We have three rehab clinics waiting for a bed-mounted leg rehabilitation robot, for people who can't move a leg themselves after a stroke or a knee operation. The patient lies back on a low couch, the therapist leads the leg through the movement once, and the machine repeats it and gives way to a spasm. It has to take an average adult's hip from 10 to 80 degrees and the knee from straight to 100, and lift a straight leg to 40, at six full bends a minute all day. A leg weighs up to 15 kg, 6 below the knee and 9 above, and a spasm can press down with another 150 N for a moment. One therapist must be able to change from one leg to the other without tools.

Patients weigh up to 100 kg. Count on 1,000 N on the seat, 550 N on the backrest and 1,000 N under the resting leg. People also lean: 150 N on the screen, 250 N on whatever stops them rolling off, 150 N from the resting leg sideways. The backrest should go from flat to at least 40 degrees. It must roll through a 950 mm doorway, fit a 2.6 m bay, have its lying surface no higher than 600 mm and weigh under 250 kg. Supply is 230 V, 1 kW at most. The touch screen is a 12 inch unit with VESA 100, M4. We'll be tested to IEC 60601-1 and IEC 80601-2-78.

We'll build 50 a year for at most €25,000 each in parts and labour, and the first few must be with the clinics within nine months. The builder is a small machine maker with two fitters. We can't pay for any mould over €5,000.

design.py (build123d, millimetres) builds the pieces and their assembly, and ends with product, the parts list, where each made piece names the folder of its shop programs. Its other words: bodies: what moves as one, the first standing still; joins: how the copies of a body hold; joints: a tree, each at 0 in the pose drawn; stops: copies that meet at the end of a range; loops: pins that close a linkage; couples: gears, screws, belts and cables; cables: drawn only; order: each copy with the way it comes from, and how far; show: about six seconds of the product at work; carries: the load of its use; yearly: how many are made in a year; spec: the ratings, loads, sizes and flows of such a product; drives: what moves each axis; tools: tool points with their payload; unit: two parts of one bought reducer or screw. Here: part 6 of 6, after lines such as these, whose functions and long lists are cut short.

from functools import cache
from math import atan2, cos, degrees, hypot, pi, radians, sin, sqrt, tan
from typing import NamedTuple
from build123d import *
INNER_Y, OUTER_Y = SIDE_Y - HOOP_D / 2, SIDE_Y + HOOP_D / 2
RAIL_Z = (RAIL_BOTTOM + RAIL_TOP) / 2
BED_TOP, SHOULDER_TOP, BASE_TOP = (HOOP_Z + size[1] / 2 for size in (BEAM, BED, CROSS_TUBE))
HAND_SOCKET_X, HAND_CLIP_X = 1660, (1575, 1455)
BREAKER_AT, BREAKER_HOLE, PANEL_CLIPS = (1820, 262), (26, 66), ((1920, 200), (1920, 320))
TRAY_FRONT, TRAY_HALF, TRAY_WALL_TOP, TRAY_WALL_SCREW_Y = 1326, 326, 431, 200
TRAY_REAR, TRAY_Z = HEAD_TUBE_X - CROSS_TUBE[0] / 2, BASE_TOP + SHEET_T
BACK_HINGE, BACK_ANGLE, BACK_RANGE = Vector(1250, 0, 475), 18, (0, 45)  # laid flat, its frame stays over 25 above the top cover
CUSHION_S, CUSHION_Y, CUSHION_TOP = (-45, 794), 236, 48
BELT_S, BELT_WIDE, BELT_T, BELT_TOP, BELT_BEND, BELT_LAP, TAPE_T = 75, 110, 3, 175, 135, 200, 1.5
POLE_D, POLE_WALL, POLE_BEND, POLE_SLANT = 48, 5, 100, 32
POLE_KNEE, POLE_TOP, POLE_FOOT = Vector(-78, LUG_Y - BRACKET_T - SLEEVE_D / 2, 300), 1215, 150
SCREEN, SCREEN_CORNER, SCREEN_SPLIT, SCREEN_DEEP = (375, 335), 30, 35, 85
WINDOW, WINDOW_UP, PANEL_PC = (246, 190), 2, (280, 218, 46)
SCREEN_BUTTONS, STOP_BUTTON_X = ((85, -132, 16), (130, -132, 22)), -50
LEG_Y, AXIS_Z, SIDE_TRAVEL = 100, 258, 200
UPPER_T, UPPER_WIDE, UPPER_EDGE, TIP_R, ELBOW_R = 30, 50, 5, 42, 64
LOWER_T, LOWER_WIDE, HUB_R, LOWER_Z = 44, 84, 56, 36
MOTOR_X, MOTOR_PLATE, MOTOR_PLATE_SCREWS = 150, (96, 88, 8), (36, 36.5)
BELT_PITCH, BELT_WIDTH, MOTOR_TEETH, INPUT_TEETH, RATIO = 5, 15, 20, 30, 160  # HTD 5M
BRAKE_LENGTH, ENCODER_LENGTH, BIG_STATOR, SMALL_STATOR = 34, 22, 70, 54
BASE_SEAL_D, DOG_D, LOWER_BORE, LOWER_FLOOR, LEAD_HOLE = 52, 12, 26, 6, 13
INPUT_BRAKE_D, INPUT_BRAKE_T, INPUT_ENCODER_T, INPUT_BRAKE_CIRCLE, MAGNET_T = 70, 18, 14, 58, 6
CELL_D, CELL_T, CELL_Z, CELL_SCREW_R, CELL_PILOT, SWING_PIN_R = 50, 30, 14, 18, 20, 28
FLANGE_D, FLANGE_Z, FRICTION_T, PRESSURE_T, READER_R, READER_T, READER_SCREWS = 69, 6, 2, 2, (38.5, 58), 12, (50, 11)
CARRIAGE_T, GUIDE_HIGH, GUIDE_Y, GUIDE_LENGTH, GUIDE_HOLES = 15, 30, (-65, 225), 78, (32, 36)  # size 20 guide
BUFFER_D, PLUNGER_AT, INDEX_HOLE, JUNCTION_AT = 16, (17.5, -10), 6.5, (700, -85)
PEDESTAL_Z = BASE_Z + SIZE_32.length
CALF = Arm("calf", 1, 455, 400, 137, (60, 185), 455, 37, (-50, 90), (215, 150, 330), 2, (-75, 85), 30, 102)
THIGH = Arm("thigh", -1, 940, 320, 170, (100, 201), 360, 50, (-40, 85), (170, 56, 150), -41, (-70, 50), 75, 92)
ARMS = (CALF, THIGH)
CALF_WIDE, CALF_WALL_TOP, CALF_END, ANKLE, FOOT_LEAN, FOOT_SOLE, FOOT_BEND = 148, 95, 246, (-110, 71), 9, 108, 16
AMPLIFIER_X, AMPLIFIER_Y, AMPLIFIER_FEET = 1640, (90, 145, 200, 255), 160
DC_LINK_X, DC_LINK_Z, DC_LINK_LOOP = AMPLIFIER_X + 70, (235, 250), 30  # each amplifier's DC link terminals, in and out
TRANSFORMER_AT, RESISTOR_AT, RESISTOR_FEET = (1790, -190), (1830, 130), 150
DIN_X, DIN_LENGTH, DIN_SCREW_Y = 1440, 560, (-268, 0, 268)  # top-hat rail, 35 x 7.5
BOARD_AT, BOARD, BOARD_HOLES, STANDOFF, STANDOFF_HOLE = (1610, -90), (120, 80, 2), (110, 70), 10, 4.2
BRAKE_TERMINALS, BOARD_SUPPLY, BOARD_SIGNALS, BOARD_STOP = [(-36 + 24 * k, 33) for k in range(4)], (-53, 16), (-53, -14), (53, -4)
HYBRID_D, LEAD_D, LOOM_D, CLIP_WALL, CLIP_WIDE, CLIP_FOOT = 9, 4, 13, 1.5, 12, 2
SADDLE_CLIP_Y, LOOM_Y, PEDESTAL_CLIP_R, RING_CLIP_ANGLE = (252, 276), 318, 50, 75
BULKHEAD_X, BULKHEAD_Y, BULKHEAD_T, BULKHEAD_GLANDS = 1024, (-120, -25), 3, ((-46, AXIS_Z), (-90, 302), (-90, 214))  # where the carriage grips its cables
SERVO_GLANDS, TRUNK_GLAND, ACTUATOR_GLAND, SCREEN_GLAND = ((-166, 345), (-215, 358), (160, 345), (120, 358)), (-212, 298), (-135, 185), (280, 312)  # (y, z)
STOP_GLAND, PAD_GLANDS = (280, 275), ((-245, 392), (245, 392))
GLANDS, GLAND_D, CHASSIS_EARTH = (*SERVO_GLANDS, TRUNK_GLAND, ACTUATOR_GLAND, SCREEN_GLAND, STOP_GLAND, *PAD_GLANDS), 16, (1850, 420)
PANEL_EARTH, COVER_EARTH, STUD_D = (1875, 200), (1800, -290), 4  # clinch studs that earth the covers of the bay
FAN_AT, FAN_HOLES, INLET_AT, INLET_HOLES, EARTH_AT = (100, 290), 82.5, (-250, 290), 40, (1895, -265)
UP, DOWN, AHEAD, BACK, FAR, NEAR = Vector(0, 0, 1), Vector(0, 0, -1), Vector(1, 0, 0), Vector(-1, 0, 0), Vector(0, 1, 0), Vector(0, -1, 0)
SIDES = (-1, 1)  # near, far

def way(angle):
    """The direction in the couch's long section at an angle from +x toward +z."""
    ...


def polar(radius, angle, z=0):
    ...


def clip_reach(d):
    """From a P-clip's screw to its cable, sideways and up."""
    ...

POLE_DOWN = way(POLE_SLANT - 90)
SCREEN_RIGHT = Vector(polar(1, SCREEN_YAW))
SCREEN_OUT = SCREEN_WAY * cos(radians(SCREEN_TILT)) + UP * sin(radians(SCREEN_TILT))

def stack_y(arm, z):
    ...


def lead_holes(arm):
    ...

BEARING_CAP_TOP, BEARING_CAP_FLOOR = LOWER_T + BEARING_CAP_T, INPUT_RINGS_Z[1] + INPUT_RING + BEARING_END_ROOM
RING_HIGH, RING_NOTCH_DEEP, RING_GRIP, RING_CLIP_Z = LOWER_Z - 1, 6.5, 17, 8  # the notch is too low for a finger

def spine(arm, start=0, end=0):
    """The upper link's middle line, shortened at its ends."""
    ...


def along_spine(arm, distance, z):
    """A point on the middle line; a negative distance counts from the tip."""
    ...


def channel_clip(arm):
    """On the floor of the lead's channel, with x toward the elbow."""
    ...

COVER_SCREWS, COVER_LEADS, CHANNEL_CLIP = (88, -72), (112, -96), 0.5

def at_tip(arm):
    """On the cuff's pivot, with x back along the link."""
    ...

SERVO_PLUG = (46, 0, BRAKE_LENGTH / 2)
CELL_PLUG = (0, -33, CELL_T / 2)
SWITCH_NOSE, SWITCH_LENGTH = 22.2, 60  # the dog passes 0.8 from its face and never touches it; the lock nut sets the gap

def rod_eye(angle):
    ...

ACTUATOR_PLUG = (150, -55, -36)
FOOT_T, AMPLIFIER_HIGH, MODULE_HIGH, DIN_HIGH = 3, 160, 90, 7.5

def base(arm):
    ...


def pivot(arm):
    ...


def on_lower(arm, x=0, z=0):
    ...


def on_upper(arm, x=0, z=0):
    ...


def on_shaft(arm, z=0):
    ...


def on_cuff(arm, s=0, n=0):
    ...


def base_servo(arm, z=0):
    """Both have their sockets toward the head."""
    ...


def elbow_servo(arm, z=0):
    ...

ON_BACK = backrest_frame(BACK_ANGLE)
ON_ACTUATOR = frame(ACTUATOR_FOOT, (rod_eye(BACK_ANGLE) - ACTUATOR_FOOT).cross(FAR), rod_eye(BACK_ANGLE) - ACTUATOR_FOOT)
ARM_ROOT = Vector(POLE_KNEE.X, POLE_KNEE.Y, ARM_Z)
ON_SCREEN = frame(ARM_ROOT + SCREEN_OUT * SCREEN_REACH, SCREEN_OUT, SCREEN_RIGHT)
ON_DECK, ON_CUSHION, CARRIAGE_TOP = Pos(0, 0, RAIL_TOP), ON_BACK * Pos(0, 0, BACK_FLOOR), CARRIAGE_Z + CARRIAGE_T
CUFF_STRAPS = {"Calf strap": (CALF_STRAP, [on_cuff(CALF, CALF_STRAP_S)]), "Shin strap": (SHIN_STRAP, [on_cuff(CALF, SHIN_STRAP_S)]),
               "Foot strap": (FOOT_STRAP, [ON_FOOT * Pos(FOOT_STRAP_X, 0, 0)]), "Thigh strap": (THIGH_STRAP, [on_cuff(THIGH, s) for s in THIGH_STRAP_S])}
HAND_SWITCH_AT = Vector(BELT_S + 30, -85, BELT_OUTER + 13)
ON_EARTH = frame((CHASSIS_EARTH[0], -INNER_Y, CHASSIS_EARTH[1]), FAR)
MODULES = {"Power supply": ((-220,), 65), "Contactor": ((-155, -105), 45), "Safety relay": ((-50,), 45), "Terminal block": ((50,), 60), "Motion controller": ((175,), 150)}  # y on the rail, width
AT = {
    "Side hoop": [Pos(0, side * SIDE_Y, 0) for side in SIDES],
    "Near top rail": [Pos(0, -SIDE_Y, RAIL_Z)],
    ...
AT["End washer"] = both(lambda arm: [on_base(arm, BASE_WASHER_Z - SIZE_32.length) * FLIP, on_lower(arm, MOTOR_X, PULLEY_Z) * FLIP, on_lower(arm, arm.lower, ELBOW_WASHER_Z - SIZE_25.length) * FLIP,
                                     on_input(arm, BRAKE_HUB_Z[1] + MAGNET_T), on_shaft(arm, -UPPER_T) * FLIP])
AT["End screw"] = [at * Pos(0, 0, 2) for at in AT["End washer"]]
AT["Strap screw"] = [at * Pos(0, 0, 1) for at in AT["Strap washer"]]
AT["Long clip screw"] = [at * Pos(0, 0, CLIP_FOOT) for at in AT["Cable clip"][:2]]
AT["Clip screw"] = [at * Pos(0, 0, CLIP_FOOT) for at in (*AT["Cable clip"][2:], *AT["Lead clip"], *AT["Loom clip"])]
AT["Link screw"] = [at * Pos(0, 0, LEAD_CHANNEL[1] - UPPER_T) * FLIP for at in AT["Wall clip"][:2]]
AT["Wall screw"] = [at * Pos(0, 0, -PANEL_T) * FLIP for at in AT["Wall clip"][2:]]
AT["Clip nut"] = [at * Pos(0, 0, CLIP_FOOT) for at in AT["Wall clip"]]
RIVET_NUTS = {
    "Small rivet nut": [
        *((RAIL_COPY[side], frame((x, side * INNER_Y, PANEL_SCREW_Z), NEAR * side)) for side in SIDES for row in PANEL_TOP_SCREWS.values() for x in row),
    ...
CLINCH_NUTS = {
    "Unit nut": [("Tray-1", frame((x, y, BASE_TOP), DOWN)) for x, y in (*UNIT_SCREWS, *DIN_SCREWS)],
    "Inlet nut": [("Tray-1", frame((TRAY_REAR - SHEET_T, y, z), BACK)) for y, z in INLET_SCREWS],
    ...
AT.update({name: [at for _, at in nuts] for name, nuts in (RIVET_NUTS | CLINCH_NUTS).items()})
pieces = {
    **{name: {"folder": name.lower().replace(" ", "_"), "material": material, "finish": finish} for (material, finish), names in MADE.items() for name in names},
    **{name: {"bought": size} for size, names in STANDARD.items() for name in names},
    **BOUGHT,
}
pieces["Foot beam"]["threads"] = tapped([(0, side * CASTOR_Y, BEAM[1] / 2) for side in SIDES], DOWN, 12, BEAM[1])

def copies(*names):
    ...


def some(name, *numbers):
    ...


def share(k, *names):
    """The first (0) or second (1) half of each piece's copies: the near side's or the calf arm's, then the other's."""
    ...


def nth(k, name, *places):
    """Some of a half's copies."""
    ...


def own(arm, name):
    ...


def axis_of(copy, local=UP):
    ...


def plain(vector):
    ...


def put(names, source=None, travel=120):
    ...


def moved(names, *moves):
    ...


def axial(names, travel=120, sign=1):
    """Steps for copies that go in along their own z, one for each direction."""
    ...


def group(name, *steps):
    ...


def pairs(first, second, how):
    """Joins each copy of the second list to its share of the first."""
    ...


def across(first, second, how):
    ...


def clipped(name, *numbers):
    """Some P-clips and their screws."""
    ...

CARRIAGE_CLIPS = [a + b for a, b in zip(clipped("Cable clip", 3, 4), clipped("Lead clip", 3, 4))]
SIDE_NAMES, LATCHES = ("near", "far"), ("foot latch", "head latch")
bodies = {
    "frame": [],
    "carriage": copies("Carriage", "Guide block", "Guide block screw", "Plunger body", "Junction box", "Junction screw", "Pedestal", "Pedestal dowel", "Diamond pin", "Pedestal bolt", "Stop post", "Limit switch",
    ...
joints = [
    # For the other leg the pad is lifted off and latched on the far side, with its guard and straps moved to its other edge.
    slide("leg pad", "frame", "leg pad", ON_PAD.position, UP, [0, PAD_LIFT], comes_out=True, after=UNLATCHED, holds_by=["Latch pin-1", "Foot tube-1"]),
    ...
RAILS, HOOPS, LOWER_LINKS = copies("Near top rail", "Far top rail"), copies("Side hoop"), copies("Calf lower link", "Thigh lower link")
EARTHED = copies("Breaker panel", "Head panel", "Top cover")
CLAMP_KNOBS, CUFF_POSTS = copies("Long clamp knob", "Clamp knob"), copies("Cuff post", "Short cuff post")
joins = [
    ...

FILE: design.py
    *pairs(HOOPS, copies("Hoop plug"), "press"), *pairs(copies("Accessory socket"), copies("Socket plug"), "press"), ["Pole grommet-1", "Pole-1", "press"], ["Cable bush-1", "Screen plate-1", "press"],
    *([copy, host, how] for how, kinds in (("crimp", RIVET_NUTS), ("press", CLINCH_NUTS)) for name, nuts in kinds.items() for copy, (host, _) in zip(copies(name), nuts)),
    *pairs([c for k in range(2) for c in share(k, "Base flexspline", "Elbow flexspline")], copies("Grease cap"), "press"),
    *pairs(copies("Back bar"), copies("Hinge bush"), "press"), *pairs(["Tray-1"], copies("Board standoff"), "press"), *pairs(EARTHED, copies("Cover stud"), "press"),
    # T-nuts hold by their prongs
    *pairs(copies("Bolster board"), copies("Bolster nut"), "press"), *(j for pad in ("Seat", "Leg", "Back") for j in pairs([f"{pad} board-1"], copies(f"{pad} nut"), "press")),
    *pairs(copies("Pad foot bracket", "Pad head bracket"), copies("Leg pad pin"), "glue"), *pairs(copies("Clevis pin"), copies("Pin clip"), "snap"),
    *pairs(copies("Bolster board"), copies("Near bolster", "Far bolster"), "glue"),
    *([f"{pad} {layer}-1", f"{pad} board-1", "glue"] for pad in ("Seat", "Leg", "Back") for layer in ("foam", "cover")),  # the covers are also stapled under the boards
    *across(copies("Hinge flap", "Seam strip"), ["Back surround-1"], "glue"),
    ["Pelvic belt-1", "Back board-1", "glue"], *across(copies("Hook tape", "Loop tape"), ["Pelvic belt-1"], "sew"), ["Hand switch-1", "Pelvic belt-1", "rests"],
    # Every strap is in two lengths, each round the bar of its half of a buckle; the short tails are sewn shut.
    *pairs(copies("Ankle tail", "Knee tail", "Strap tail"), copies("Buckle", "Tail buckle"), "sew"), *pairs(copies("Ankle strap", "Knee strap"), copies("Buckle plug"), "tie"),
    *(j for k, name in enumerate(("Cuff buckle", "Cuff buckle plug")) for j in pairs(copies(*CUFF_STRAPS)[k::2], copies(name), "tie")),
    *pairs([c for k in range(2) for c in share(k, "Long strap plate", "Short strap plate")], copies("Ankle tail", "Knee tail", "Strap tail"), "tie"),  # a loop sewn round the plate's bar
    ["Calf liner-1", "Calf cradle-1", "glue"], ["Heel cup-1", "Foot plate-1", "glue"], *across(copies("Ankle pad"), ["Foot plate-1"], "glue"), ["Thigh liner-1", "Thigh shell-1", "glue"],
    ["Shin pad-1", "Calf strap-1", "glue"], *across(some("Thigh strap", 1, 3), ["Thigh pad-1"], "glue"),  # each pad opens with the near lengths
    *across(copies(*MODULES), ["DIN rail-1"], "snap"), ["Main breaker-1", "Breaker panel-1", "snap"],
    # The pedestals' dowels (m6 in H7), their diamond pins and the input shafts' inner rings are a light press and go in with retaining compound
    *pairs(["Carriage-1"], copies("Pedestal dowel", "Diamond pin"), "press"), *pairs(copies("Input shaft"), copies("Input inner ring")[::2], "press"), *pairs(copies("Pedestal"), copies("Base seal"), "press"),
    *(j for name in ("Input seal", "Lead bush") for j in pairs(LOWER_LINKS, copies(name), "press")),
    *pairs([c for k, link in enumerate(LOWER_LINKS) for c in (link, *share(k, "Bearing cap"))], copies("Input outer ring"), "glue"),
    *pairs(copies("Stop dog"), copies("Stop bumper"), "press"), *pairs(copies("Elbow stop pin"), copies("Elbow bumper"), "press"),
    *pairs(copies("Pedestal"), copies("Stop post"), "glue"), *pairs(LOWER_LINKS, copies("Stop dog"), "glue"), *pairs(copies("Calf upper link", "Thigh upper link"), copies("Elbow stop pin"), "glue"),
    *pairs(copies("Cuff shaft"), copies("Swing pin"), "glue"), *pairs(copies("Cuff shaft"), copies("Encoder ring"), "glue"), *pairs(copies("Pressure washer"), copies("Friction ring"), "glue"),
]


def fixed(clips, screws):
    return [*axial(clips, 30), *axial(screws, 30)]


def wall_clips(screws, *numbers):
    return [*axial(screws, 30), *axial(some("Wall clip", *numbers), 40), *axial(some("Clip nut", *numbers), 40)]


def arm_steps(k, arm):
    """Every screw of an arm gets thread locker, and the keyways of the wave generators sealant.
    The endless belt is looped over both pulleys as the servo goes on, then tensioned by the plate's slots"""
    out, up, n, mine = FAR * arm.side, way(90 + arm.cuff_angle), arm.name, lambda *names: share(k, *names)
    end = lambda place: [*axial(nth(k, "End washer", place)), *axial(nth(k, "End screw", place))]
    ring = lambda name, place: nth(k, f"{name} outer ring", place) + nth(k, f"{name} inner ring", place)
    key = lambda place, source: moved(nth(k, "Shaft key", place), way(arm.lower_angle) * 8, source * 70)
    return [
        group(f"{n} elbow servo", put(mine("Motor plate")), put(mine("Elbow stator", "Elbow rotor", "Elbow encoder"), out), axial(mine("Elbow servo screw")),
              put(mine("Motor pulley"), -out), end(1)),
        group(f"{n} bearing cap", put(mine("Bearing cap")), put(ring("Input", 1), -out)),
        group(f"{n} input shaft", put(mine("Input shaft")), put(ring("Input", 0), -out)),  # a sleeve on the inner ring presses the bearing up to the collar; its outer ring then slides into the link
        group(f"{n} lower link", put([own(arm, "lower link")]), put(mine("Stop dog"), out), put(mine("Stop bumper"), out), put(mine("Lead bush"), -out), put(mine("Input seal"), -out),
              put([f"@{n} input shaft"], out), key(0, -out), key(1, out), put(mine("Input pulley"), out), put(mine("Input spacer"), out), put(mine("Elbow O-ring"), -out),
              put(mine("Elbow reducer", "Elbow output bearing", "Elbow flexspline", "Elbow wave generator"), -out), axial(mine("Elbow reducer screw")), end(2), put(nth(k, "Grease cap", 1), -out),
              put(mine("Stop ring"), -out), axial(mine("Stop ring screw")), fixed(*clipped("Lead clip", k + 1)), put([f"@{n} elbow servo"], out), {"put": [own(arm, "belt")], "in_place": "wound"},
              put([f"@{n} bearing cap"], out), axial(mine("Bearing cap screw")), axial(mine("Motor plate screw")), put([own(arm, "belt cover")], out), axial(mine("Belt cover screw")),
              key(2, out), put(mine("Elbow brake", "Brake hub"), out), put(mine("Encoder magnet"), out), end(3), put(mine("Input encoder"), out), axial(mine("Brake screw"))),
        group(f"{n} rail", put([own(arm, "rail")]), put([CUFF_POSTS[k]], -up, 160)),
        group(f"{n} cuff shaft", put(mine("Cuff shaft")), put(mine("Swing pin"), -out), put(mine("Load cell"), out), axial(mine("Cell screw")),
              [put(mine(name), -out) for name in ("Encoder ring", "Wave spring", "Pressure washer", "Friction ring")],
              put(mine("Clamp block"), out), axial(mine("Block screw")), put([f"@{n} rail"], up, 160), axial([CLAMP_KNOBS[k]])),
        group(f"{n} upper link", put([own(arm, "upper link")]), put(mine("Elbow stop pin"), out), put(mine("Elbow bumper"), out), put(ring("Pivot", 0), -out), put(mine("Outer spacer", "Inner spacer"), -out),
              put(ring("Pivot", 1), -out), wall_clips(mine("Link screw"), k + 1), put([own(arm, "link cover")], out), axial(mine("Link cover screw")), {"put": mine("Grommet"), "in_place": "opened"},
              put(mine("Pivot encoder"), out), axial(mine("Pivot encoder screw")), put([f"@{n} cuff shaft"], out), end(4)),
        group(f"{n} arm", put(mine("Pedestal")), put(mine("Stop post"), -out), put(mine("Limit switch"), out), put(mine("Base seal"), -out), put(mine("Base O-ring"), -out),
              put(mine("Base reducer", "Base output bearing", "Base flexspline", "Base wave generator"), -out), axial(mine("Base reducer screw")),
              put(mine("Base stator", "Base rotor", "Base brake", "Base encoder"), out, 180), axial(mine("Base servo screw")), end(0), put(nth(k, "Grease cap", 0), -out),
              put(mine("Clip spacer"), out, 180), put(some("Cable clip", k + 1), out, 180), axial(mine("Long clip screw"), 180),
              put([f"@{n} lower link"], -out, 400), axial(mine("Base output screw")), put([f"@{n} upper link"], -out, 300), axial(mine("Elbow output screw")),
              put(mine("Joint cap"), -out), axial(mine("Cap screw"))),
        moved([f"@{n} arm"], UP * 14, BACK * 45, UP * 900), *axial(mine("Pedestal bolt"), 60),
    ]


def cushion_steps(pad, up):
    return [put([f"{pad} board-1"]), put(copies(f"{pad} nut"), up), put([f"{pad} foam-1"], up), put([f"{pad} cover-1"], up)]


def cuff_strap(number, source):
    """A buckle with its two lengths of webbing."""
    name = f"cuff strap {number}"
    return [group(name, put(some("Cuff buckle", number) + some("Cuff buckle plug", number)), wound(copies(*CUFF_STRAPS)[2 * number - 2:2 * number])), put([f"@{name}"], source, 200)]


def earthed_cover(k):
    """The toothed washer bites through the coat."""
    fittings = {"Top cover-1": [put(["Well floor-1"], DOWN, 200), put(copies("Well cheek"), DOWN, 200)], "Breaker panel-1": wall_clips(copies("Wall screw"), 3, 4)}
    return group(f"earthed cover {k + 1}", put([EARTHED[k]]), fittings.get(EARTHED[k], []), axial(some("Cover stud", k + 1), 40, -1), axial(some("Earth washer", k + 3), 40), axial(some("Earth nut", k + 2), 40))


def wound(names):
    """Straps are threaded and laid round by hand"""
    return {"put": names, "in_place": "wound"}


BACK_UP, CALF_UP, THIGH_UP = way(90 + BACK_ANGLE), way(90 + CALF.cuff_angle), way(90 + THIGH.cuff_angle)
EDGE_OUT = axis_of("Leg guard-1", FAR)
PANELS = [[*share(k, "Foot panel", "Middle panel"), f"@earthed cover {k + 1}"] for k in range(2)]
UNDER_BLOCKS = [c for c, at in zip(copies("Guide rail screw"), AT["Guide rail screw"]) if any(abs(at.position.Y - y) < GUIDE_LENGTH / 2 for y in GUIDE_Y)]
order = [
    put(["Side hoop-1"]), put(copies("Foot beam", "Rail bed", "Actuator tube", "Base tube"), FAR, 750), put(["Side hoop-2"], FAR), put(copies("Wide upright", "Narrow upright"), UP, 400), put(RAILS, UP),
    put(copies("Seat strut"), UP, 400), put(copies("Seat front tube", "Seat rear tube", "Head tube", "Hinge lug"), UP), moved(share(0, "Actuator lug"), UP * 10, AHEAD * 100, UP * 400), put(copies("Wheel bracket"), DOWN),
    put(copies("Pole lug"), BACK, 200), put(copies("Foot tube", "Tie tube"), BACK), *(put(share(k, "Accessory socket"), FAR * side) for k, side in enumerate(SIDES)),
    *axial(copies("Small rivet nut", "Large rivet nut"), 40), put(copies("Rail plug"), AHEAD), *axial(copies("Hoop plug", "Socket plug")),
    earthed_cover(0), earthed_cover(1), *(moved([name], NEAR * side * 12, UP * 3.5, AHEAD * 2100) for side, names in zip(SIDES, PANELS) for name in names), *axial(copies("Panel screw"), 40),
    *axial(["Earth washer-2"], 40), *axial(["Earth screw-1"], 40), moved(copies("Pad switch"), BACK * 70, UP * 100), moved(copies("Pad switch nut"), AHEAD * 15, UP * 100),
    *(put(share(k, "Castor stem", "Castor fork", "Castor wheel"), DOWN) for k in range(2)),
    *(step for k, side in enumerate(SIDE_NAMES) for step in (group(f"{side} jack", put(share(k, "Jack foot")), put(share(k, "Jack nut"), UP)), put([f"@{side} jack"], DOWN, 180))),
    *axial(copies("Rear wheel")), *axial(copies("Wheel axle")), *axial(copies("Axle nut"), 40),
    put(copies("Guide rail", "Guide block"), UP, 400), put([c for c in copies("Guide rail screw") if c not in UNDER_BLOCKS], UP, 400),
    {**put(UNDER_BLOCKS, UP, 400), "aside": {c: plain(NEAR * 120) for c in copies("Guide block")}}, put(copies("Track buffer"), UP, 400),
    group("carriage", put(["Carriage-1"]), put(copies("Pedestal dowel", "Diamond pin", "Junction box"), UP), axial(copies("Junction screw")), put(copies("Plunger body", "Plunger pin"), UP), put(["Side switch-1"], UP),
          put(["Cable bracket-1"], UP), axial(copies("Bracket screw"), 200), axial(copies("Bracket gland")), axial(copies("Bracket gland nut")), fixed(*CARRIAGE_CLIPS)),
    moved(["@carriage"], UP * 40, BACK * 45, UP * 400), *axial(copies("Guide block screw"), 400),
    *(step for k in (1, 0) for step in arm_steps(k, ARMS[k])), *fixed(*clipped("Loom clip", 1, 2, 3)), *fixed(*clipped("Lead clip", 5, 6)),
    group("tray", put(["Tray-1"]), put(copies("Board standoff"), DOWN), axial(copies("Unit nut", "Inlet nut")), axial(copies("Cable gland")), axial(copies("Gland nut")),
          axial(copies("Earth stud")), put(["Earth washer-1"], UP), put(["Earth nut-1"], UP),
          put(copies("Servo amplifier", "Braking resistor", "Transformer", "DIN rail", "Brake board"), UP, 300), axial(copies("Unit screw", "DIN rail screw", "Board screw", "Transformer bolt"), 300),
          put(copies(*MODULES), UP, 300)),
    put(["@tray"], UP, 400), *axial(copies("Tray screw"), 40), moved(["Fan-1"], BACK * 10, UP * 300), *axial(copies("Fan screw", "Mains inlet", "Main breaker", "Hand socket")), *axial(copies("Inlet screw")),
    earthed_cover(2), put(["@earthed cover 3"], UP), *axial(copies("Top cover screw")),
    group("seat", cushion_steps("Seat", UP)), put(["@seat"], UP), moved(copies("Seat bolt"), DOWN * 60, AHEAD * 90, DOWN * 350), put(copies("Near seat side", "Far seat side"), UP, 160), *axial(copies("Seat side washer")), *axial(copies("Seat side screw")),
    moved(copies("Actuator case", "Actuator rod"), UP * 145, axis_of("Actuator rod-1", AHEAD) * 600), moved(["Clevis pin-3"], FAR * 80, AHEAD * 100, DOWN * 170), put(["Pin clip-3"], BACK, 30),
    group("back frame", put(["Back bar-1"]), put(copies("Back tube", "Drive bar"), BACK_UP), put(["Back bar-2"], FAR), put(share(1, "Actuator lug"), -BACK_UP), axial(copies("Hinge bush"))),
    put(["@back frame"], BACK_UP, 200), *axial(some("Clevis pin", 1, 2, 4), 60), put(some("Pin clip", 1, 2, 4), AHEAD, 12),
    put(["Back surround-1"], BACK_UP, 200), put(copies("Hinge flap", "Seam strip"), BACK_UP, 200),
    group("back cushion", cushion_steps("Back", BACK_UP), wound(["Pelvic belt-1"]), *(put(copies(name), way(BACK_ANGLE)) for name in ("Hook tape", "Loop tape")), put(["Hand switch-1"], BACK_UP)), put(["@back cushion"], BACK_UP),
    moved(share(0, "Back bolt"), -BACK_UP * 45, BACK * 60, DOWN * 400), *axial(share(1, "Back bolt"), 60),
    *axial(copies("Plate spacer")),
    *(step for k, side in enumerate(SIDES) for step in (
        group(f"{SIDE_NAMES[k]} guard", put(share(k, "Guard hoop")), put(share(k, "Guard bar"), -BACK_UP), put(share(k, "Guard plate"), NEAR * side), axial(share(k, "Guard plug"))),
        put([f"@{SIDE_NAMES[k]} guard"], FAR * side), put(share(k, "Long strap plate", "Short strap plate"), FAR * side))),
    *axial(copies("Guard screw", "Strap plate screw")),
    put(copies("Ledge"), UP, 200),
    *(step for k, side in enumerate(SIDE_NAMES) for step in (
        group(f"{side} bolster", put(share(k, "Bolster board")), put(share(k, "Bolster nut"), UP), put([f"{side.title()} bolster-1"], UP)), put([f"@{side} bolster"], UP))),
    *(moved(share(k, "Bolster bolt"), DOWN * 75, FAR * side * 80) for k, side in enumerate(SIDES)), put(copies("Tail buckle"), UP), wound(copies("Strap tail")),
    group("pole foot", put(["Pole bracket-1"]), put(["Pole socket-1"], NEAR)), put(["@pole foot"], BACK, 200), *axial(copies("Pole knob")), *axial(copies("Knob nut"), 40),
    put(["Pole-1"], -POLE_DOWN, 200), *axial(share(0, "Pole screw")), *axial(["Pole grommet-1"], 40),
    group("screen mount", put(["Screen sleeve-1"]), put(["Screen arm-1"], SCREEN_OUT), put(["Screen plate-1"], SCREEN_OUT), put(["Sleeve plug-1"], UP), put(["Cable bush-1"], SCREEN_OUT)),
    put(["@screen mount"], UP, 200), *axial(share(1, "Pole screw")),
    group("screen back", put(["Screen back-1"]), axial(["Stop button-1"]), axial(["Large ring nut-1"], 40), put(["Panel computer-1"], SCREEN_OUT)), put(["@screen back"], SCREEN_OUT), *axial(copies("Screen mount screw"), 60),
    group("screen front", put(["Screen front-1"]), axial(copies("Reset button", "Start button")), axial(["Large ring nut-2", "Small ring nut-1"], 60)), put(["@screen front"], SCREEN_OUT), *axial(copies("Screen shell screw")),
    group("calf frame", put(["Calf frame-1"]), axial(some("Strap nut", 1, 2, 3, 4), 40)), put(["@calf frame"], CALF_UP),
    put(["Calf cradle-1"], CALF_UP), *axial(share(0, "Cuff screw")), put(["Calf liner-1"], CALF_UP),
    group("foot plate", put(["Foot plate-1"]), axial(copies("Ankle nut", "Index nut") + some("Strap nut", 5, 6), 40), axial(copies("Ankle pad"), 40),
          put(["Heel cup-1"], -way(90 + FOOT_LEAN + CALF.cuff_angle), 160), cuff_strap(3, way(FOOT_LEAN + CALF.cuff_angle))),
    put(["@foot plate"], -way(CALF.cuff_angle)), put(copies("Ankle spacer"), CALF_UP), *axial(copies("Ankle knob", "Ankle screw")), put(["Shin pad-1"], CALF_UP),
    *cuff_strap(1, CALF_UP), *cuff_strap(2, CALF_UP), *axial(copies("Strap washer")), *axial(copies("Strap screw")), moved(["Post knob-1"], -CALF_UP * 20, FAR * 170, UP * 600),
    group("thigh shell", put(["Thigh shell-1"]), axial(copies("Side plate nut"), 40)), put(["@thigh shell"], THIGH_UP),
    *axial(share(1, "Cuff screw"), 200), put(["Thigh liner-1"], THIGH_UP, 220), put(["Thigh pad-1"], THIGH_UP), *cuff_strap(4, THIGH_UP), *cuff_strap(5, THIGH_UP),
    *(put(share(k, "Thigh side plate"), FAR * side) for k, side in enumerate(SIDES)), *axial(copies("Side plate screw")),
    group("leg cushion", cushion_steps("Leg", UP)),
    group("leg pad", put(["Pad foot bracket-1"]), put(copies("Pad tube"), UP), put(["Pad head bracket-1"], UP), put(copies("Pad tab"), UP), axial(copies("Pad rivet nut")), put(copies("Leg pad pin"), DOWN),
          put(["@leg cushion"], UP), axial(copies("Leg bolt"))),
    put(["@leg pad"], UP, 700),
    moved(share(0, "Latch body", "Latch pin"), axis_of("Latch pin-1") * 25, DOWN * 100, BACK * 300), moved(share(1, "Latch body", "Latch pin"), axis_of("Latch pin-2") * 25, DOWN * 70, AHEAD * 90, DOWN * 340),
    *(step for k, name in enumerate(("Ankle", "Knee")) for step in (
        group(f"{name.lower()} strap", put(share(k, "Buckle", "Buckle plug")), wound([f"{name} strap-1"])), put([f"@{name.lower()} strap"], UP, 600), wound([f"{name} tail-1"]))),
    moved(["Leg guard-1"], EDGE_OUT * 5, UP * 700), *(moved([name], EDGE_OUT * travel, UP * 700) for name, travel in (("Leg guard screw-1", 42), ("Leg guard screw-2", 42), ("Knee strap washer-1", 5), ("Knee strap knob-1", 20))),
]

THIGH_LENGTH, CALF_ON_LEG, THIGH_ON_LEG = 465, (270, 95), (230, 200)  # each cuff's pivot: along its limb, and behind it
HIP = pivot(THIGH) + way(THIGH.cuff_angle) * THIGH_ON_LEG[0] + way(90 + THIGH.cuff_angle) * THIGH_ON_LEG[1]


def reach(arm, target, cuff_angle):
    span = target - base(arm)
    turn = lambda a, b, c: degrees(atan2(sqrt(4 * a * a * b * b - (a * a + b * b - c * c) ** 2), a * a + b * b - c * c))
    lower = degrees(atan2(span.Z, span.X)) + turn(arm.lower, span.length, arm.upper)
    upper = lower - 180 + turn(arm.lower, arm.upper, span.length)
    first, second = lower - arm.lower_angle, upper - arm.upper_angle
    return {f"{arm.name} base": round(first), f"{arm.name} elbow": round(second - first), f"{arm.name} cuff": round(cuff_angle - arm.cuff_angle - second)}


def leg(hip, knee):
    behind = lambda angle, offsets: -way(angle) * offsets[0] - way(90 + angle) * offsets[1]
    knee_at = HIP - way(-hip) * THIGH_LENGTH
    return {**reach(THIGH, HIP + behind(-hip, THIGH_ON_LEG), -hip), **reach(CALF, knee_at + behind(knee - hip, CALF_ON_LEG), knee - hip)}


show = [
    *({"move": leg(hip, knee), "seconds": seconds} for hip, knee, seconds in ((66, 76, 0.9), (90, 110, 0.9), (62, 70, 0.9), (32, 34, 0.7), (8, 0, 0.7), (38, 0, 1))),
    {"move": {**leg(41, 43), "backrest": 12}, "seconds": 1.2},
]


def lay(body, points, radius, on=Location()):
    """A cable's way along straight runs with rounded corners, as points and directions."""
    points = [(on * Pos(Vector(p))).position for p in points]
    ways = [(b - a).normalized() for a, b in zip(points, points[1:])]
    through = [(points[0], ways[0])]
    for corner, before, after in zip(points[1:], ways, ways[1:]):
        half = radians(before.get_angle(after)) / 2
        middle = [(corner + (after - before).normalized() * radius * (1 / cos(half) - 1), (before + after).normalized())] if half > pi / 6 else []
        through += [(corner - before * radius * tan(half), before), *middle, (corner + after * radius * tan(half), after)]
    through.append((points[-1], ways[-1]))
    return [[body, plain(p), plain(d)] for k, (p, d) in enumerate(through) if k == 0 or (p - through[k - 1][0]).length > 0.5]


def cable(d, finish, *ways):
    return {"d": d, "finish": finish, "through": [point for one in ways for point in one]}


def wire(d, finish, *points):
    return cable(d, finish, lay("frame", points, 3.5 * d))


def jumper(d, finish, start, end, high):
    """Up from one terminal, across at a height and down into another."""
    return wire(d, finish, start, (*start[:2], high), (*end[:2], high), end)


def amplifier(k, socket, shift=0):
    """Its sockets from the foot end: motor, brake, bus, supply."""
    return (AMPLIFIER_X + (-50, -17, 17, 50)[socket] + shift, AMPLIFIER_Y[k], TRAY_Z + AMPLIFIER_HIGH)


def dc_link(k):
    """From the kth amplifier's DC link to its neighbour's."""
    return wire(5, SHEATH, *((DC_LINK_X + out, AMPLIFIER_Y[k + j], DC_LINK_Z[k % 2]) for out, j in ((0, 0), (DC_LINK_LOOP, 0), (DC_LINK_LOOP, 1), (0, 1))))


def terminal(module, side, shift=0, k=0):
    return (DIN_X + side * 40, MODULES[module][0][k] + shift, TRAY_Z + MODULE_HIGH)


def on_board(x, y):
    return (BOARD_AT[0] + x, BOARD_AT[1] + y, BASE_TOP + STANDOFF + BOARD[2])


def on_transformer(x, y):
    return (TRANSFORMER_AT[0] + x, TRANSFORMER_AT[1] + y, TRAY_Z + 80)


def junction(k, row):
    return (JUNCTION_AT[0] + (-42, -14, 14, 42)[k], JUNCTION_AT[1] + 12 * row, CARRIAGE_TOP + 34)


def stud_end(k):
    return (AT["Cover stud"][k] * Pos(0, 0, 8)).position


def along(place, point, length):
    """The point that far from a point of a piece along the piece's x, and then the point itself."""
    return [(place * Pos(Vector(point) + AHEAD * run)).position for run in (length, 0)]


BROWN, BLUE, EARTH, RED = "#7a4a28 rubber", "#2c58b0 rubber", "#8fb828 rubber", "#b8281e rubber"  # single cores
SHEATH, CONTROL, SERVO_GREY, SENSOR_GREY = "black rubber", "#85888c rubber", "#33363a rubber", "#c4c3b8 rubber"  # sheathed, two cores or more
HYBRID_BEND, LEAD_BEND = 28, 13
FIXED_X, MOVING_X = TRAY_FRONT - 30, BULKHEAD_X + 26  # the ends of the loops that follow the side change, drawn at their longest
INLET_BACK, BREAKER_BACK = TRAY_REAR - 55, 30 - INNER_Y


def feeder(k):
    """From an amplifier's motor socket over the rail modules and out through its gland."""
    (x, start, top), (y, z) = amplifier(k, 0), SERVO_GLANDS[k]
    return lay("frame", [(x, start, top), (x, start, z), (x - 70, start, z), (x - 70, y, z), (FIXED_X, y, z)], HYBRID_BEND)


def base_plug(arm, length):
    return along(base_servo(arm, BIG_STATOR), SERVO_PLUG, length)


def through_clip(name, k, d, before=8, after=8):
    """Two points on a P-clip's cable, against the clip's x."""
    return [(AT[name][k] * Pos(x, *clip_reach(d))).position for x in (before, -after)]


def through_bracket(k, after):
    return [(x, *BULKHEAD_GLANDS[k]) for x in (MOVING_X, BULKHEAD_X - after)]


def elbow_feed(k, arm, *to_clip):
    """From the pedestal's clip a loop of 260 reaches the elbow servo's plug, which is never more than 175 away."""
    out, (outer, plug) = FAR * arm.side, along(elbow_servo(arm, SMALL_STATOR), SERVO_PLUG, 38)
    clip = through_clip("Cable clip", k, HYBRID_D, 0, 0)[0]
    bulge, crest = clip + BACK * 38 + out * 60, outer + out * 70
    over = (crest - bulge).normalized() * 32
    return (lay("carriage", [*to_clip, clip + AHEAD * 38, clip + BACK * 38, bulge, bulge + over], HYBRID_BEND)
            + lay(f"{arm.name} lower link", [crest - over, crest, outer, plug], HYBRID_BEND))


def input_lead(arm, y, z):
    """From the elbow servo's hybrid socket on to the brake or the encoder on the input shaft."""
    high = LOWER_T + MOTOR_PLATE[2] + SMALL_STATOR + SERVO_PLUG[2]
    return cable(LEAD_D, SHEATH, lay(f"{arm.name} lower link", [(MOTOR_X + 28, y, high), (215, y, high), (215, y, z), (arm.lower - INPUT_BRAKE_D / 2 + 0.5, y, z)], LEAD_BEND, on_lower(arm)))


def cell_lead(arm):
    """From the load cell to the pivot's encoder: a loop of 150 or more, where the swing asks for 60."""
    return cable(LEAD_D, SENSOR_GREY, lay(f"{arm.name} cuff", [CELL_PLUG, Vector(CELL_PLUG) + NEAR * 20], 0, on_shaft(arm, CELL_Z)),
                 lay(f"{arm.name} upper link", [(78, -24 - 22 * arm.side, 22), (76, -72, 14), (44, -70, 6), (42, -17, 6)], LEAD_BEND, on_upper(arm) * at_tip(arm)))


def arm_lead(k, arm, *to_junction):
    """The sensor bus, from the pivot's encoder through both links to the junction box; its M8 plugs pass the holes before the slit grommets go in.
    At the elbow a loop of 185 or more leads to the stop ring's clip, at most 150 away; at the base one of 260 or more to the carriage's clip, at most 230 away."""
    n, (root, tip), (enter, leave) = arm.name, COVER_LEADS, lead_holes(arm)
    socket, gap, floor = (at_tip(arm) * Pos(READER_SCREWS[0], 0, READER_T)).position, -RING_CLIP_Z - clip_reach(LEAD_D)[0], LOWER_FLOOR + LEAD_BEND
    about = lambda radius, angle: Vector(polar(radius, arm.side * angle, gap)) + AHEAD * arm.lower
    ring = ELBOW_R + clip_reach(LEAD_D)[1]
    run = [along_spine(arm, root + (spine(arm).length + tip - root) * part, -16) for part in (0.75, 0.22)]
    channel = [socket, socket + UP * 13, along_spine(arm, tip, READER_T + 13), along_spine(arm, tip, -16), *run[:1], *((channel_clip(arm) * Pos(x, *clip_reach(LEAD_D))).position for x in (-12, 12)), *run[1:],
               along_spine(arm, root, -16), along_spine(arm, root, 5)]
    loop = [about(104, RING_CLIP_ANGLE - 4), about(111, RING_CLIP_ANGLE - 36), about(ring / cos(radians(35)), RING_CLIP_ANGLE - 35), about(ring / cos(radians(30)), RING_CLIP_ANGLE + 30), about(ring / cos(radians(30)), RING_CLIP_ANGLE + 75)]
    clip = through_clip("Lead clip", 2 + k, LEAD_D, 0, 0)[0]
    return cable(LEAD_D, SENSOR_GREY, lay(f"{n} upper link", channel, LEAD_BEND, on_upper(arm)),
                 lay(f"{n} lower link", [*loop, enter + UP * gap, enter + UP * floor, leave + UP * floor, leave + UP * gap, leave + Vector(0, -arm.side * 30, gap)], LEAD_BEND, on_lower(arm)),
                 lay("carriage", [clip + BACK * 90 + UP * 12, clip + BACK * 50, clip + AHEAD * 20, *to_junction], LEAD_BEND))


def switch_lead(k, j, *way_on):
    end = (AT["Limit switch"][2 * k + j] * Pos(0, 0, SWITCH_LENGTH)).position
    return cable(LEAD_D, SHEATH, lay("carriage", [end, end + FAR * ARMS[k].side * 20, *way_on], LEAD_BEND))


def down_to(socket, high):
    return [(*socket[:2], high), socket]


def saddle_way(k, y):
    """The kth lead's way round the calf's pedestal and along its saddle."""
    step, z, front = 5 * k, CARRIAGE_TOP + 3, stack_y(CALF, PEDESTAL_Z) - 7
    return [(355 - step, y, z), (355 - step, front - step, z), (424 - step, front - step, z), (424 - step, -28 - step, z), (520, -28 - step, z), (570, -62 - step, z), (620, -73 - step, 245 + step)]


def pad_lead(k, *way_on):
    end, (y, z) = (AT["Pad switch"][k] * Pos(0, 0, SWITCH_LENGTH)).position, PAD_GLANDS[k]
    return cable(5, SHEATH, lay("frame", [end, end + AHEAD * 18, (end.X + 22, end.Y, z - 6), (1200, end.Y, z - 6), (FIXED_X - 20, y, z), *way_on], 16))


def loom(d, shift, start, gland, *end):
    """One of the two cables that run side by side from the screen, down the pole and along the chassis."""
    aside, y, low = FAR * shift, LOOM_Y + shift, clip_reach(LOOM_D)[1]
    neck = [(ON_SCREEN * Pos(p)).position + SCREEN_RIGHT * shift for p in start]
    return cable(d, SHEATH, lay("frame", [*neck, POLE_LINE + SCREEN_RIGHT * shift, POLE_LINE + SCREEN_RIGHT * shift - UP * 140], 3 * d + 1),
                 lay("frame", [p + aside for p in (POLE_KNEE + UP * 500, POLE_KNEE, POLE_END)], POLE_BEND)[:-1],
                 lay("frame", [p + aside for p in LOOP], LOOP_BEND)[:-1],
                 lay("frame", [LOOP[3] + aside, LOOP[3] + aside + LOOP_WAY * 30, (150, y, 190), (260, y, BED_TOP + low), (360, y, BED_TOP + low), (410, y, SHOULDER_TOP + low), (1190, y, SHOULDER_TOP + low), (1230, *gland), *end], 24))


POLE_END, POLE_LINE = POLE_KNEE + POLE_DOWN * POLE_FOOT, ARM_ROOT - SCREEN_OUT * 10
LOOP, LOOP_BEND = [POLE_END, POLE_END + POLE_DOWN * 155, Vector(105, 175, 70), Vector(89, 195, 175)], 55  # it hangs outside the far castor's swivel circle
LOOP_WAY = (LOOP[3] - LOOP[2]).normalized()
PC_BACK, BELT_LEAD_Y = -6 - PANEL_PC[2], CUSHION_Y + 2 * BELT_T + 3

# Supply rails
#   230 V 6 A: fused inlet, two-pole breaker, isolating transformer; the earth goes to its own stud on the tray,
#   and from there to its own screw on the chassis, the bay's three covers and the amplifiers. The mains cord unplugs and is left out
#   200 V 5 A: transformer, two poles of both contactors in series, four servo amplifiers; and unswitched to the power supply.
#   280 to 400 V DC, 8 A peak: the four amplifiers' DC links, joined by 2 x 0.75 mm2, so that every axis brakes into the resistor on amplifier 2's chopper.
#   24 V 10 A: power supply, fused terminals, then safety relay, fan and motion controller, which passes it on to the amplifiers' logic, the panel computer and the sensors.
#   24 V 5 A for the backrest: from the terminals through a third pole of both contactors in series to the controller's bridge, which has no other supply.
#   24 V 2 A for the brakes: from the brake board's fuse through the safety relay's contact and back; the board's own logic stays on.
# Stop loop
#   Both channels of the safety relay run through the stop button (by the stop cable), the hand switch (by its socket) and the brake board's watchdog relay.
#   Any of them drops both contactors, and so all five drives, and the brakes' rail. The relay stays off until the reset button, wired to it by the stop cable,
#   is pressed and let go with both contactors' mirror contacts closed. Its status output goes to the controller.
# Loads and inputs
#   Thigh base, thigh elbow, calf elbow and calf base servo: amplifiers 1 to 4, each by one hybrid cable (three phases for 9.3 A peak and the frame's earth, 4 x 0.75 mm2; brake pair; encoder pairs).
#   At an elbow the brake pair and a second encoder's pairs run on to the input shaft; if the two encoders disagree, the belt has jumped, and the heartbeat stops.
#   The brakes, 0.3 A each: outputs 1 to 4 of the brake board, by a pair to that amplifier's brake socket.
#   Backrest actuator: the controller's bridge, 2 x 1.5 mm2. Fan: the terminals.
#   Two load cells with their pivots' encoders, four limit switches, the side switch and the plunger's sensor: the junction box, then one trunk cable to the controller.
#   Two pad switches: the controller's inputs. The arms start only with the plunger home and the leg pad on the other side than the carriage.
#   Panel computer, with the start button on its input: Ethernet and 24 V from the controller, in the screen cable.
cables = [
    *(wire(3, colour, (INLET_BACK, INLET_AT[0] + s * 7, INLET_AT[1] + 6 * s), (BREAKER_AT[0] + s * 6, INLET_AT[0] + s * 7, INLET_AT[1] + 6 * s),
           (BREAKER_AT[0] + s * 6, BREAKER_BACK + 16, BREAKER_AT[1] + 20), (BREAKER_AT[0] + s * 6, BREAKER_BACK, BREAKER_AT[1] + 20)) for s, colour in zip(SIDES, (BROWN, BLUE))),

    *(wire(3, colour, (BREAKER_AT[0] + s * 6, BREAKER_BACK, BREAKER_AT[1] - 12), (BREAKER_AT[0] + s * 6, TRANSFORMER_AT[1] - 50, BREAKER_AT[1] - 12),
           on_transformer(BREAKER_AT[0] + s * 6 - TRANSFORMER_AT[0], -50)) for s, colour in zip(SIDES, (BROWN, BLUE))),
    wire(3, EARTH, (INLET_BACK, INLET_AT[0], INLET_AT[1] - 11), (INLET_BACK - 14, INLET_AT[0], INLET_AT[1] - 11), (INLET_BACK - 14, INLET_AT[0], 220), (*EARTH_AT, 180), (*EARTH_AT, TRAY_Z + 8)),
    wire(3, EARTH, (EARTH_AT[0] + 3, EARTH_AT[1], TRAY_Z + 3), (1920, EARTH_AT[1], TRAY_Z + 3), (1920, 20, TRAY_Z + 3), (1760, 20, TRAY_Z + 3), (1760, AMPLIFIER_Y[0], TRAY_Z + 20), (AMPLIFIER_X + 70, AMPLIFIER_Y[0], TRAY_Z + 20)),
    wire(3, EARTH, (EARTH_AT[0], EARTH_AT[1] - 3, TRAY_Z + 3), (EARTH_AT[0], -315, TRAY_Z + 3), through_clip("Wall clip", 2, LEAD_D, 20, 0)[0], through_clip("Wall clip", 3, LEAD_D, 0, 20)[1],
         (CHASSIS_EARTH[0], -315, CHASSIS_EARTH[1]), (ON_EARTH * Pos(0, 0, 2.7)).position),
    wire(3, EARTH, (EARTH_AT[0] - 3, EARTH_AT[1], TRAY_Z + 3), (PANEL_EARTH[0], EARTH_AT[1], TRAY_Z + 3), (PANEL_EARTH[0], -300, PANEL_EARTH[1]), stud_end(0)),
    wire(3, EARTH, (EARTH_AT[0], EARTH_AT[1] + 3, TRAY_Z + 3), (EARTH_AT[0], -245, TRAY_Z + 3), (EARTH_AT[0], -215, 160), (EARTH_AT[0], 260, 160), (PANEL_EARTH[0], 300, PANEL_EARTH[1]), stud_end(1)),
    wire(3, EARTH, (CHASSIS_EARTH[0] - 3.5, 1.8 - INNER_Y, CHASSIS_EARTH[1]), (1825, 1.8 - INNER_Y, CHASSIS_EARTH[1]), (*COVER_EARTH, 380), stud_end(2)),
    jumper(7, SHEATH, on_transformer(-50, 20), terminal("Contactor", 1), 280),
    jumper(7, SHEATH, on_transformer(-50, -20), terminal("Power supply", 1), 280),
    jumper(6, SHEATH, terminal("Contactor", -1, -5), terminal("Contactor", -1, 0, 1), 265),
    wire(7, SHEATH, terminal("Contactor", 1, 0, 1), (*terminal("Contactor", 1, 0, 1)[:2], 280), (1690, -20, 280), (1690, 30, 345), *down_to(amplifier(0, 3, -7), 345)),
    *(jumper(6, SHEATH, amplifier(k, 3, 7), amplifier(k + 1, 3, -7), 332) for k in range(3)),
    *(dc_link(k) for k in range(3)),
    wire(5, SHEATH, (AMPLIFIER_X + 70, AMPLIFIER_Y[1], 215), (RESISTOR_AT[0], AMPLIFIER_Y[1], 215), (RESISTOR_AT[0], AMPLIFIER_Y[1], TRAY_Z + 22)),
    jumper(6, CONTROL, terminal("Power supply", -1), terminal("Terminal block", -1, -20), 285),
    jumper(4, CONTROL, terminal("Terminal block", -1, -8), terminal("Safety relay", -1, 5), 260),
    jumper(4, RED, terminal("Terminal block", 1, -22), terminal("Contactor", 1, 15), 268),
    jumper(4, RED, terminal("Contactor", -1, -16), terminal("Contactor", -1, -14, 1), 252),
    jumper(4, RED, terminal("Contactor", 1, 15, 1), terminal("Motion controller", 1, -35), 276),
    jumper(4, CONTROL, terminal("Safety relay", 1, 17), terminal("Motion controller", 1, -72), 262),
    jumper(4, CONTROL, terminal("Safety relay", 1, 9), on_board(*BOARD_STOP), 272),
    jumper(6, CONTROL, terminal("Terminal block", -1, 20), terminal("Motion controller", -1, -60), 265),
    *(jumper(4, CONTROL, terminal("Safety relay", -1, -8 + 6 * k), terminal("Contactor", -1, 7, 1 - k), 255 + 18 * k) for k in range(2)),
    jumper(4, CONTROL, terminal("Safety relay", 1), on_board(*BOARD_SUPPLY), 258),
    jumper(5, SHEATH, terminal("Motion controller", 1, -65), on_board(*BOARD_SIGNALS), 266),
    *(jumper(4, SHEATH, on_board(*at), amplifier(k, 1), 325 + 6 * k) for k, at in enumerate(BRAKE_TERMINALS)),
    jumper(5, CONTROL, terminal("Motion controller", 1, -50), amplifier(0, 2, -7), 352),
    *(jumper(5, CONTROL, amplifier(k, 2, 7), amplifier(k + 1, 2, -7), 328) for k in range(3)),
    *(wire(2, colour, terminal("Terminal block", 1, -shift), (*terminal("Terminal block", 1, -shift)[:2], 252 + shift), (1890, 35, 252 + shift), (TRAY_REAR - 15, 35, 252 + shift),
           (TRAY_REAR - 15, FAN_AT[0] - 46, 252 + shift)) for shift, colour in ((0, RED), (5, BLUE))),
    wire(4, SHEATH, terminal("Safety relay", 1, -7), (*terminal("Safety relay", 1, -7)[:2], 305), (HAND_SOCKET_X, -280, RAIL_Z), (HAND_SOCKET_X, 36 - OUTER_Y, RAIL_Z)),
    cable(LEAD_D, "white rubber",  # it crosses to the backrest behind the hinge, 44 from the seat
          lay("frame", [(HAND_SOCKET_X - 7, -OUTER_Y - 7, RAIL_Z), *((x, -OUTER_Y - clip_reach(LEAD_D)[1], RAIL_Z - sag) for x, sag in ((1620, 0), (1555, 0), (1540, 36), (1490, 36), (1475, 0), (1212, 0), (1212, -30))),
                        (1212, -290, RAIL_Z + 30)], LEAD_BEND),
          lay("backrest", [(-42, -262, -2), (-42, -BELT_LEAD_Y, 22), (HAND_SWITCH_AT.X, -BELT_LEAD_Y, 22), (HAND_SWITCH_AT.X, -BELT_LEAD_Y, 38)], LEAD_BEND, ON_BACK),
          lay("backrest", [(HAND_SWITCH_AT.X, -BELT_LEAD_Y, 44), (HAND_SWITCH_AT.X, -BELT_LEAD_Y, HAND_SWITCH_AT.Z), HAND_SWITCH_AT], BELT_BEND + 10, ON_BACK)),
    cable(6, SHEATH, lay("frame", [terminal("Motion controller", -1, -45), (*terminal("Motion controller", -1, -45)[:2], 262), (1358, 130, 262), (1358, 130, 185), (1358, *ACTUATOR_GLAND),
                                     (1255, *ACTUATOR_GLAND), (1255, -55, 160), (1312, -55, 195), (1292, -55, 220)], 19),
          lay("actuator", [Vector(ACTUATOR_PLUG) + DOWN * 8, ACTUATOR_PLUG], 0, ON_ACTUATOR)),
    cable(HYBRID_D, SERVO_GREY, feeder(0), lay("carriage", [through_bracket(0, 0)[0], base_plug(THIGH, 0)[1]], 0)),
    cable(HYBRID_D, SERVO_GREY, feeder(1), elbow_feed(1, THIGH, *through_bracket(1, 46))),
    cable(HYBRID_D, SERVO_GREY, feeder(2), elbow_feed(0, CALF, *through_clip("Cable clip", 3, HYBRID_D, 20, 400), (530, SADDLE_CLIP_Y[1], 315))),
    cable(HYBRID_D, SERVO_GREY, feeder(3), lay("carriage", [*through_clip("Cable clip", 2, HYBRID_D, 20, 320), *base_plug(CALF, 70)], HYBRID_BEND)),
    *(input_lead(arm, y, BEARING_CAP_TOP + z) for arm in ARMS for y, z in ((-4, INPUT_BRAKE_T / 2), (4, INPUT_BRAKE_T + INPUT_ENCODER_T / 2))),
    cable(HYBRID_D, SHEATH, lay("frame", [terminal("Motion controller", -1, -30), (*terminal("Motion controller", -1, -30)[:2], 298), (1490, 120, 298), (1490, *TRUNK_GLAND), (FIXED_X, *TRUNK_GLAND)], HYBRID_BEND),
          lay("carriage", [*through_bracket(2, 50), (900, BULKHEAD_GLANDS[2][0], 196), (JUNCTION_AT[0] + 56, BULKHEAD_GLANDS[2][0], 196)], HYBRID_BEND)),
    *(cell_lead(arm) for arm in ARMS),
    arm_lead(0, CALF, (570, -50, 187), (615, -68, 245), *down_to(junction(0, 1), 245)),
    arm_lead(1, THIGH, (1045, 172, 187), (1045, 10, 187), (900, -10, 187), (820, -73, 245), *down_to(junction(3, 1), 245)),
    switch_lead(0, 0, (515, 197, 300), (515, 197, 186), *saddle_way(0, 197), *down_to(junction(1, 1), 255)),
    switch_lead(0, 1, (380, 203, 186), *saddle_way(1, 203), *down_to(junction(0, -1), 250)),
    switch_lead(1, 0, (870, -60, 265), *down_to(junction(2, 1), 265)),
    switch_lead(1, 1, (830, -97, 250), *down_to(junction(3, -1), 250)),
    cable(LEAD_D, SHEATH, lay("carriage", [*((AT["Side switch"][0] * Pos(0, 0, SWITCH_LENGTH + up)).position for up in (0, 16)), (435, -60, 218), (560, -105, 218), (620, -105, 258), *down_to(junction(1, -1), 258)], LEAD_BEND)),
    cable(LEAD_D, SHEATH, lay("carriage", [*((AT["Plunger body"][0] * Pos(x, 0, 13)).position for x in (6, 35)), (560, -110, 196), (620, -110, 266), *down_to(junction(2, -1), 266)], LEAD_BEND)),
    pad_lead(0, (1372, *PAD_GLANDS[0]), (1372, PAD_GLANDS[0][0], 286), (1372, 150, 286), *down_to(terminal("Motion controller", -1, 10), 286)),
    pad_lead(1, *down_to(terminal("Motion controller", -1, 70), PAD_GLANDS[1][1])),
    loom(7, -2.5, [(0, 0, PC_BACK)], SCREEN_GLAND, (DIN_X + 40, *SCREEN_GLAND), *down_to(terminal("Motion controller", 1, 40), SCREEN_GLAND[1])),
    loom(5, 3.5, [(STOP_BUTTON_X, y, z) for y, z in ((SCREEN[1] / 2 - 31, -53), (124, -53), (104, -66))] + [(0, 34, -66), (0, 0, -66)], STOP_GLAND, (1385, *STOP_GLAND), (1385, 20, STOP_GLAND[1]),
         *down_to(terminal("Safety relay", -1, 15), STOP_GLAND[1])),
    cable(18, SHEATH, lay("frame", LOOP, LOOP_BEND)),  # their corrugated sleeve
    # The reset button's pair joins the stop cable at the stop button's contact block.
    cable(3, SHEATH, lay("frame", [(*SCREEN_BUTTONS[0][:2], -34), (*SCREEN_BUTTONS[0][:2], -62), (SCREEN_BUTTONS[0][0], 140, -62), (STOP_BUTTON_X + 40, 142, -53), (STOP_BUTTON_X + 10, 142, -53)], 10, ON_SCREEN)),
    cable(3, SHEATH, lay("frame", [(SCREEN_BUTTONS[1][0], y, z) for y, z in ((SCREEN_BUTTONS[1][1], -34), (SCREEN_BUTTONS[1][1], -70), (-90, -70), (-90, PC_BACK))], 10, ON_SCREEN)),
]
product = {
    "name": "Bed-mounted leg rehabilitation robot",
    "yearly": 50,
    "pieces": pieces,
    "bodies": bodies,
    "joins": joins,
    "joints": joints,
    "loops": [{"between": ["actuator rod", "backrest"], "at": plain(rod_eye(BACK_ANGLE)), "axis": plain(NEAR)}],
    "stops": [
        {"joint": "side change", "at": -SIDE_TRAVEL, "between": ["Guide block-1", "Track buffer-1"]},
        {"joint": "side change", "at": 0, "between": ["Guide block-2", "Track buffer-2"]},
        *({"joint": f"{arm.name} cuff", "at": end, "between": [*share(k, "Swing pin"), own(arm, "upper link")]} for k, arm in enumerate(ARMS) for end in arm.swing),
    ],
    "couples": [couple for k, arm in enumerate(ARMS) for couple in (
        {"follows": f"{arm.name} base rotor", "drive": f"{arm.name} base", "ratio": -RATIO, "between": share(k, "Base wave generator", "Base flexspline"), "unit": True},
        {"follows": f"{arm.name} elbow input", "drive": f"{arm.name} elbow", "ratio": -RATIO, "between": share(k, "Elbow wave generator", "Elbow flexspline"), "unit": True},
        {"follows": f"{arm.name} elbow rotor", "drive": f"{arm.name} elbow input", "between": share(k, "Motor pulley", "Input pulley"), "belt": own(arm, "belt")})],
    # At 70% efficiency: bases 1.27 N m x 160, elbows 0.64 N m x 1.5 x 160; the peaks are the reducers' limits.
    "drives": [
        *(drive for k, arm in enumerate(ARMS) for drive in (
            {"joint": f"{arm.name} base", "by": share(k, "Base stator", "Base rotor"), "rated": 140, "peak": 370, "speed": 30, "brake": True},
            {"joint": f"{arm.name} elbow", "by": share(k, "Elbow stator", "Elbow rotor"), "rated": 100, "peak": 220, "speed": 45, "brake": True})),
        {"joint": "backrest", "by": copies("Actuator case", "Actuator rod"), "rated": 345, "peak": 345, "speed": 3, "brake": True},  # 4,500 N on its shortest lever, 77 mm; its screw locks itself, in place of a brake
    ],
    "tools": [{"on": "Calf cradle-1", "at": plain(on_cuff(CALF, 60, 105).position), "payload_kg": 6}, {"on": "Thigh shell-1", "at": plain(on_cuff(THIGH, 20, 190).position), "payload_kg": 9}],
    "carries": [{"on": ["Seat cover-1"], "newtons": 1000}, {"on": ["Back cover-1"], "newtons": 550}, {"on": ["Leg cover-1"], "newtons": 1000}],
    "cables": cables,
    "order": order,
    "show": show,
    "spec": {
        "grams": 195000, "volts": 230, "watts": 1000, "mates": [["Screen plate-1", "VESA 100"]],
        # The leg's weight with a push of 150 N, a hand on the screen and on a guard, and the resting leg against its guard.
        "loads": [{"on": "Calf cradle-1", "newtons": 210}, {"on": "Thigh shell-1", "newtons": 240},
                  {"on": "Screen sleeve-1", "newtons": 150, "way": plain(FAR)}, {"on": "Guard hoop-1", "newtons": 250, "way": plain(NEAR)}, {"on": "Leg guard-1", "newtons": 150, "way": plain(FAR)}],
    },
}
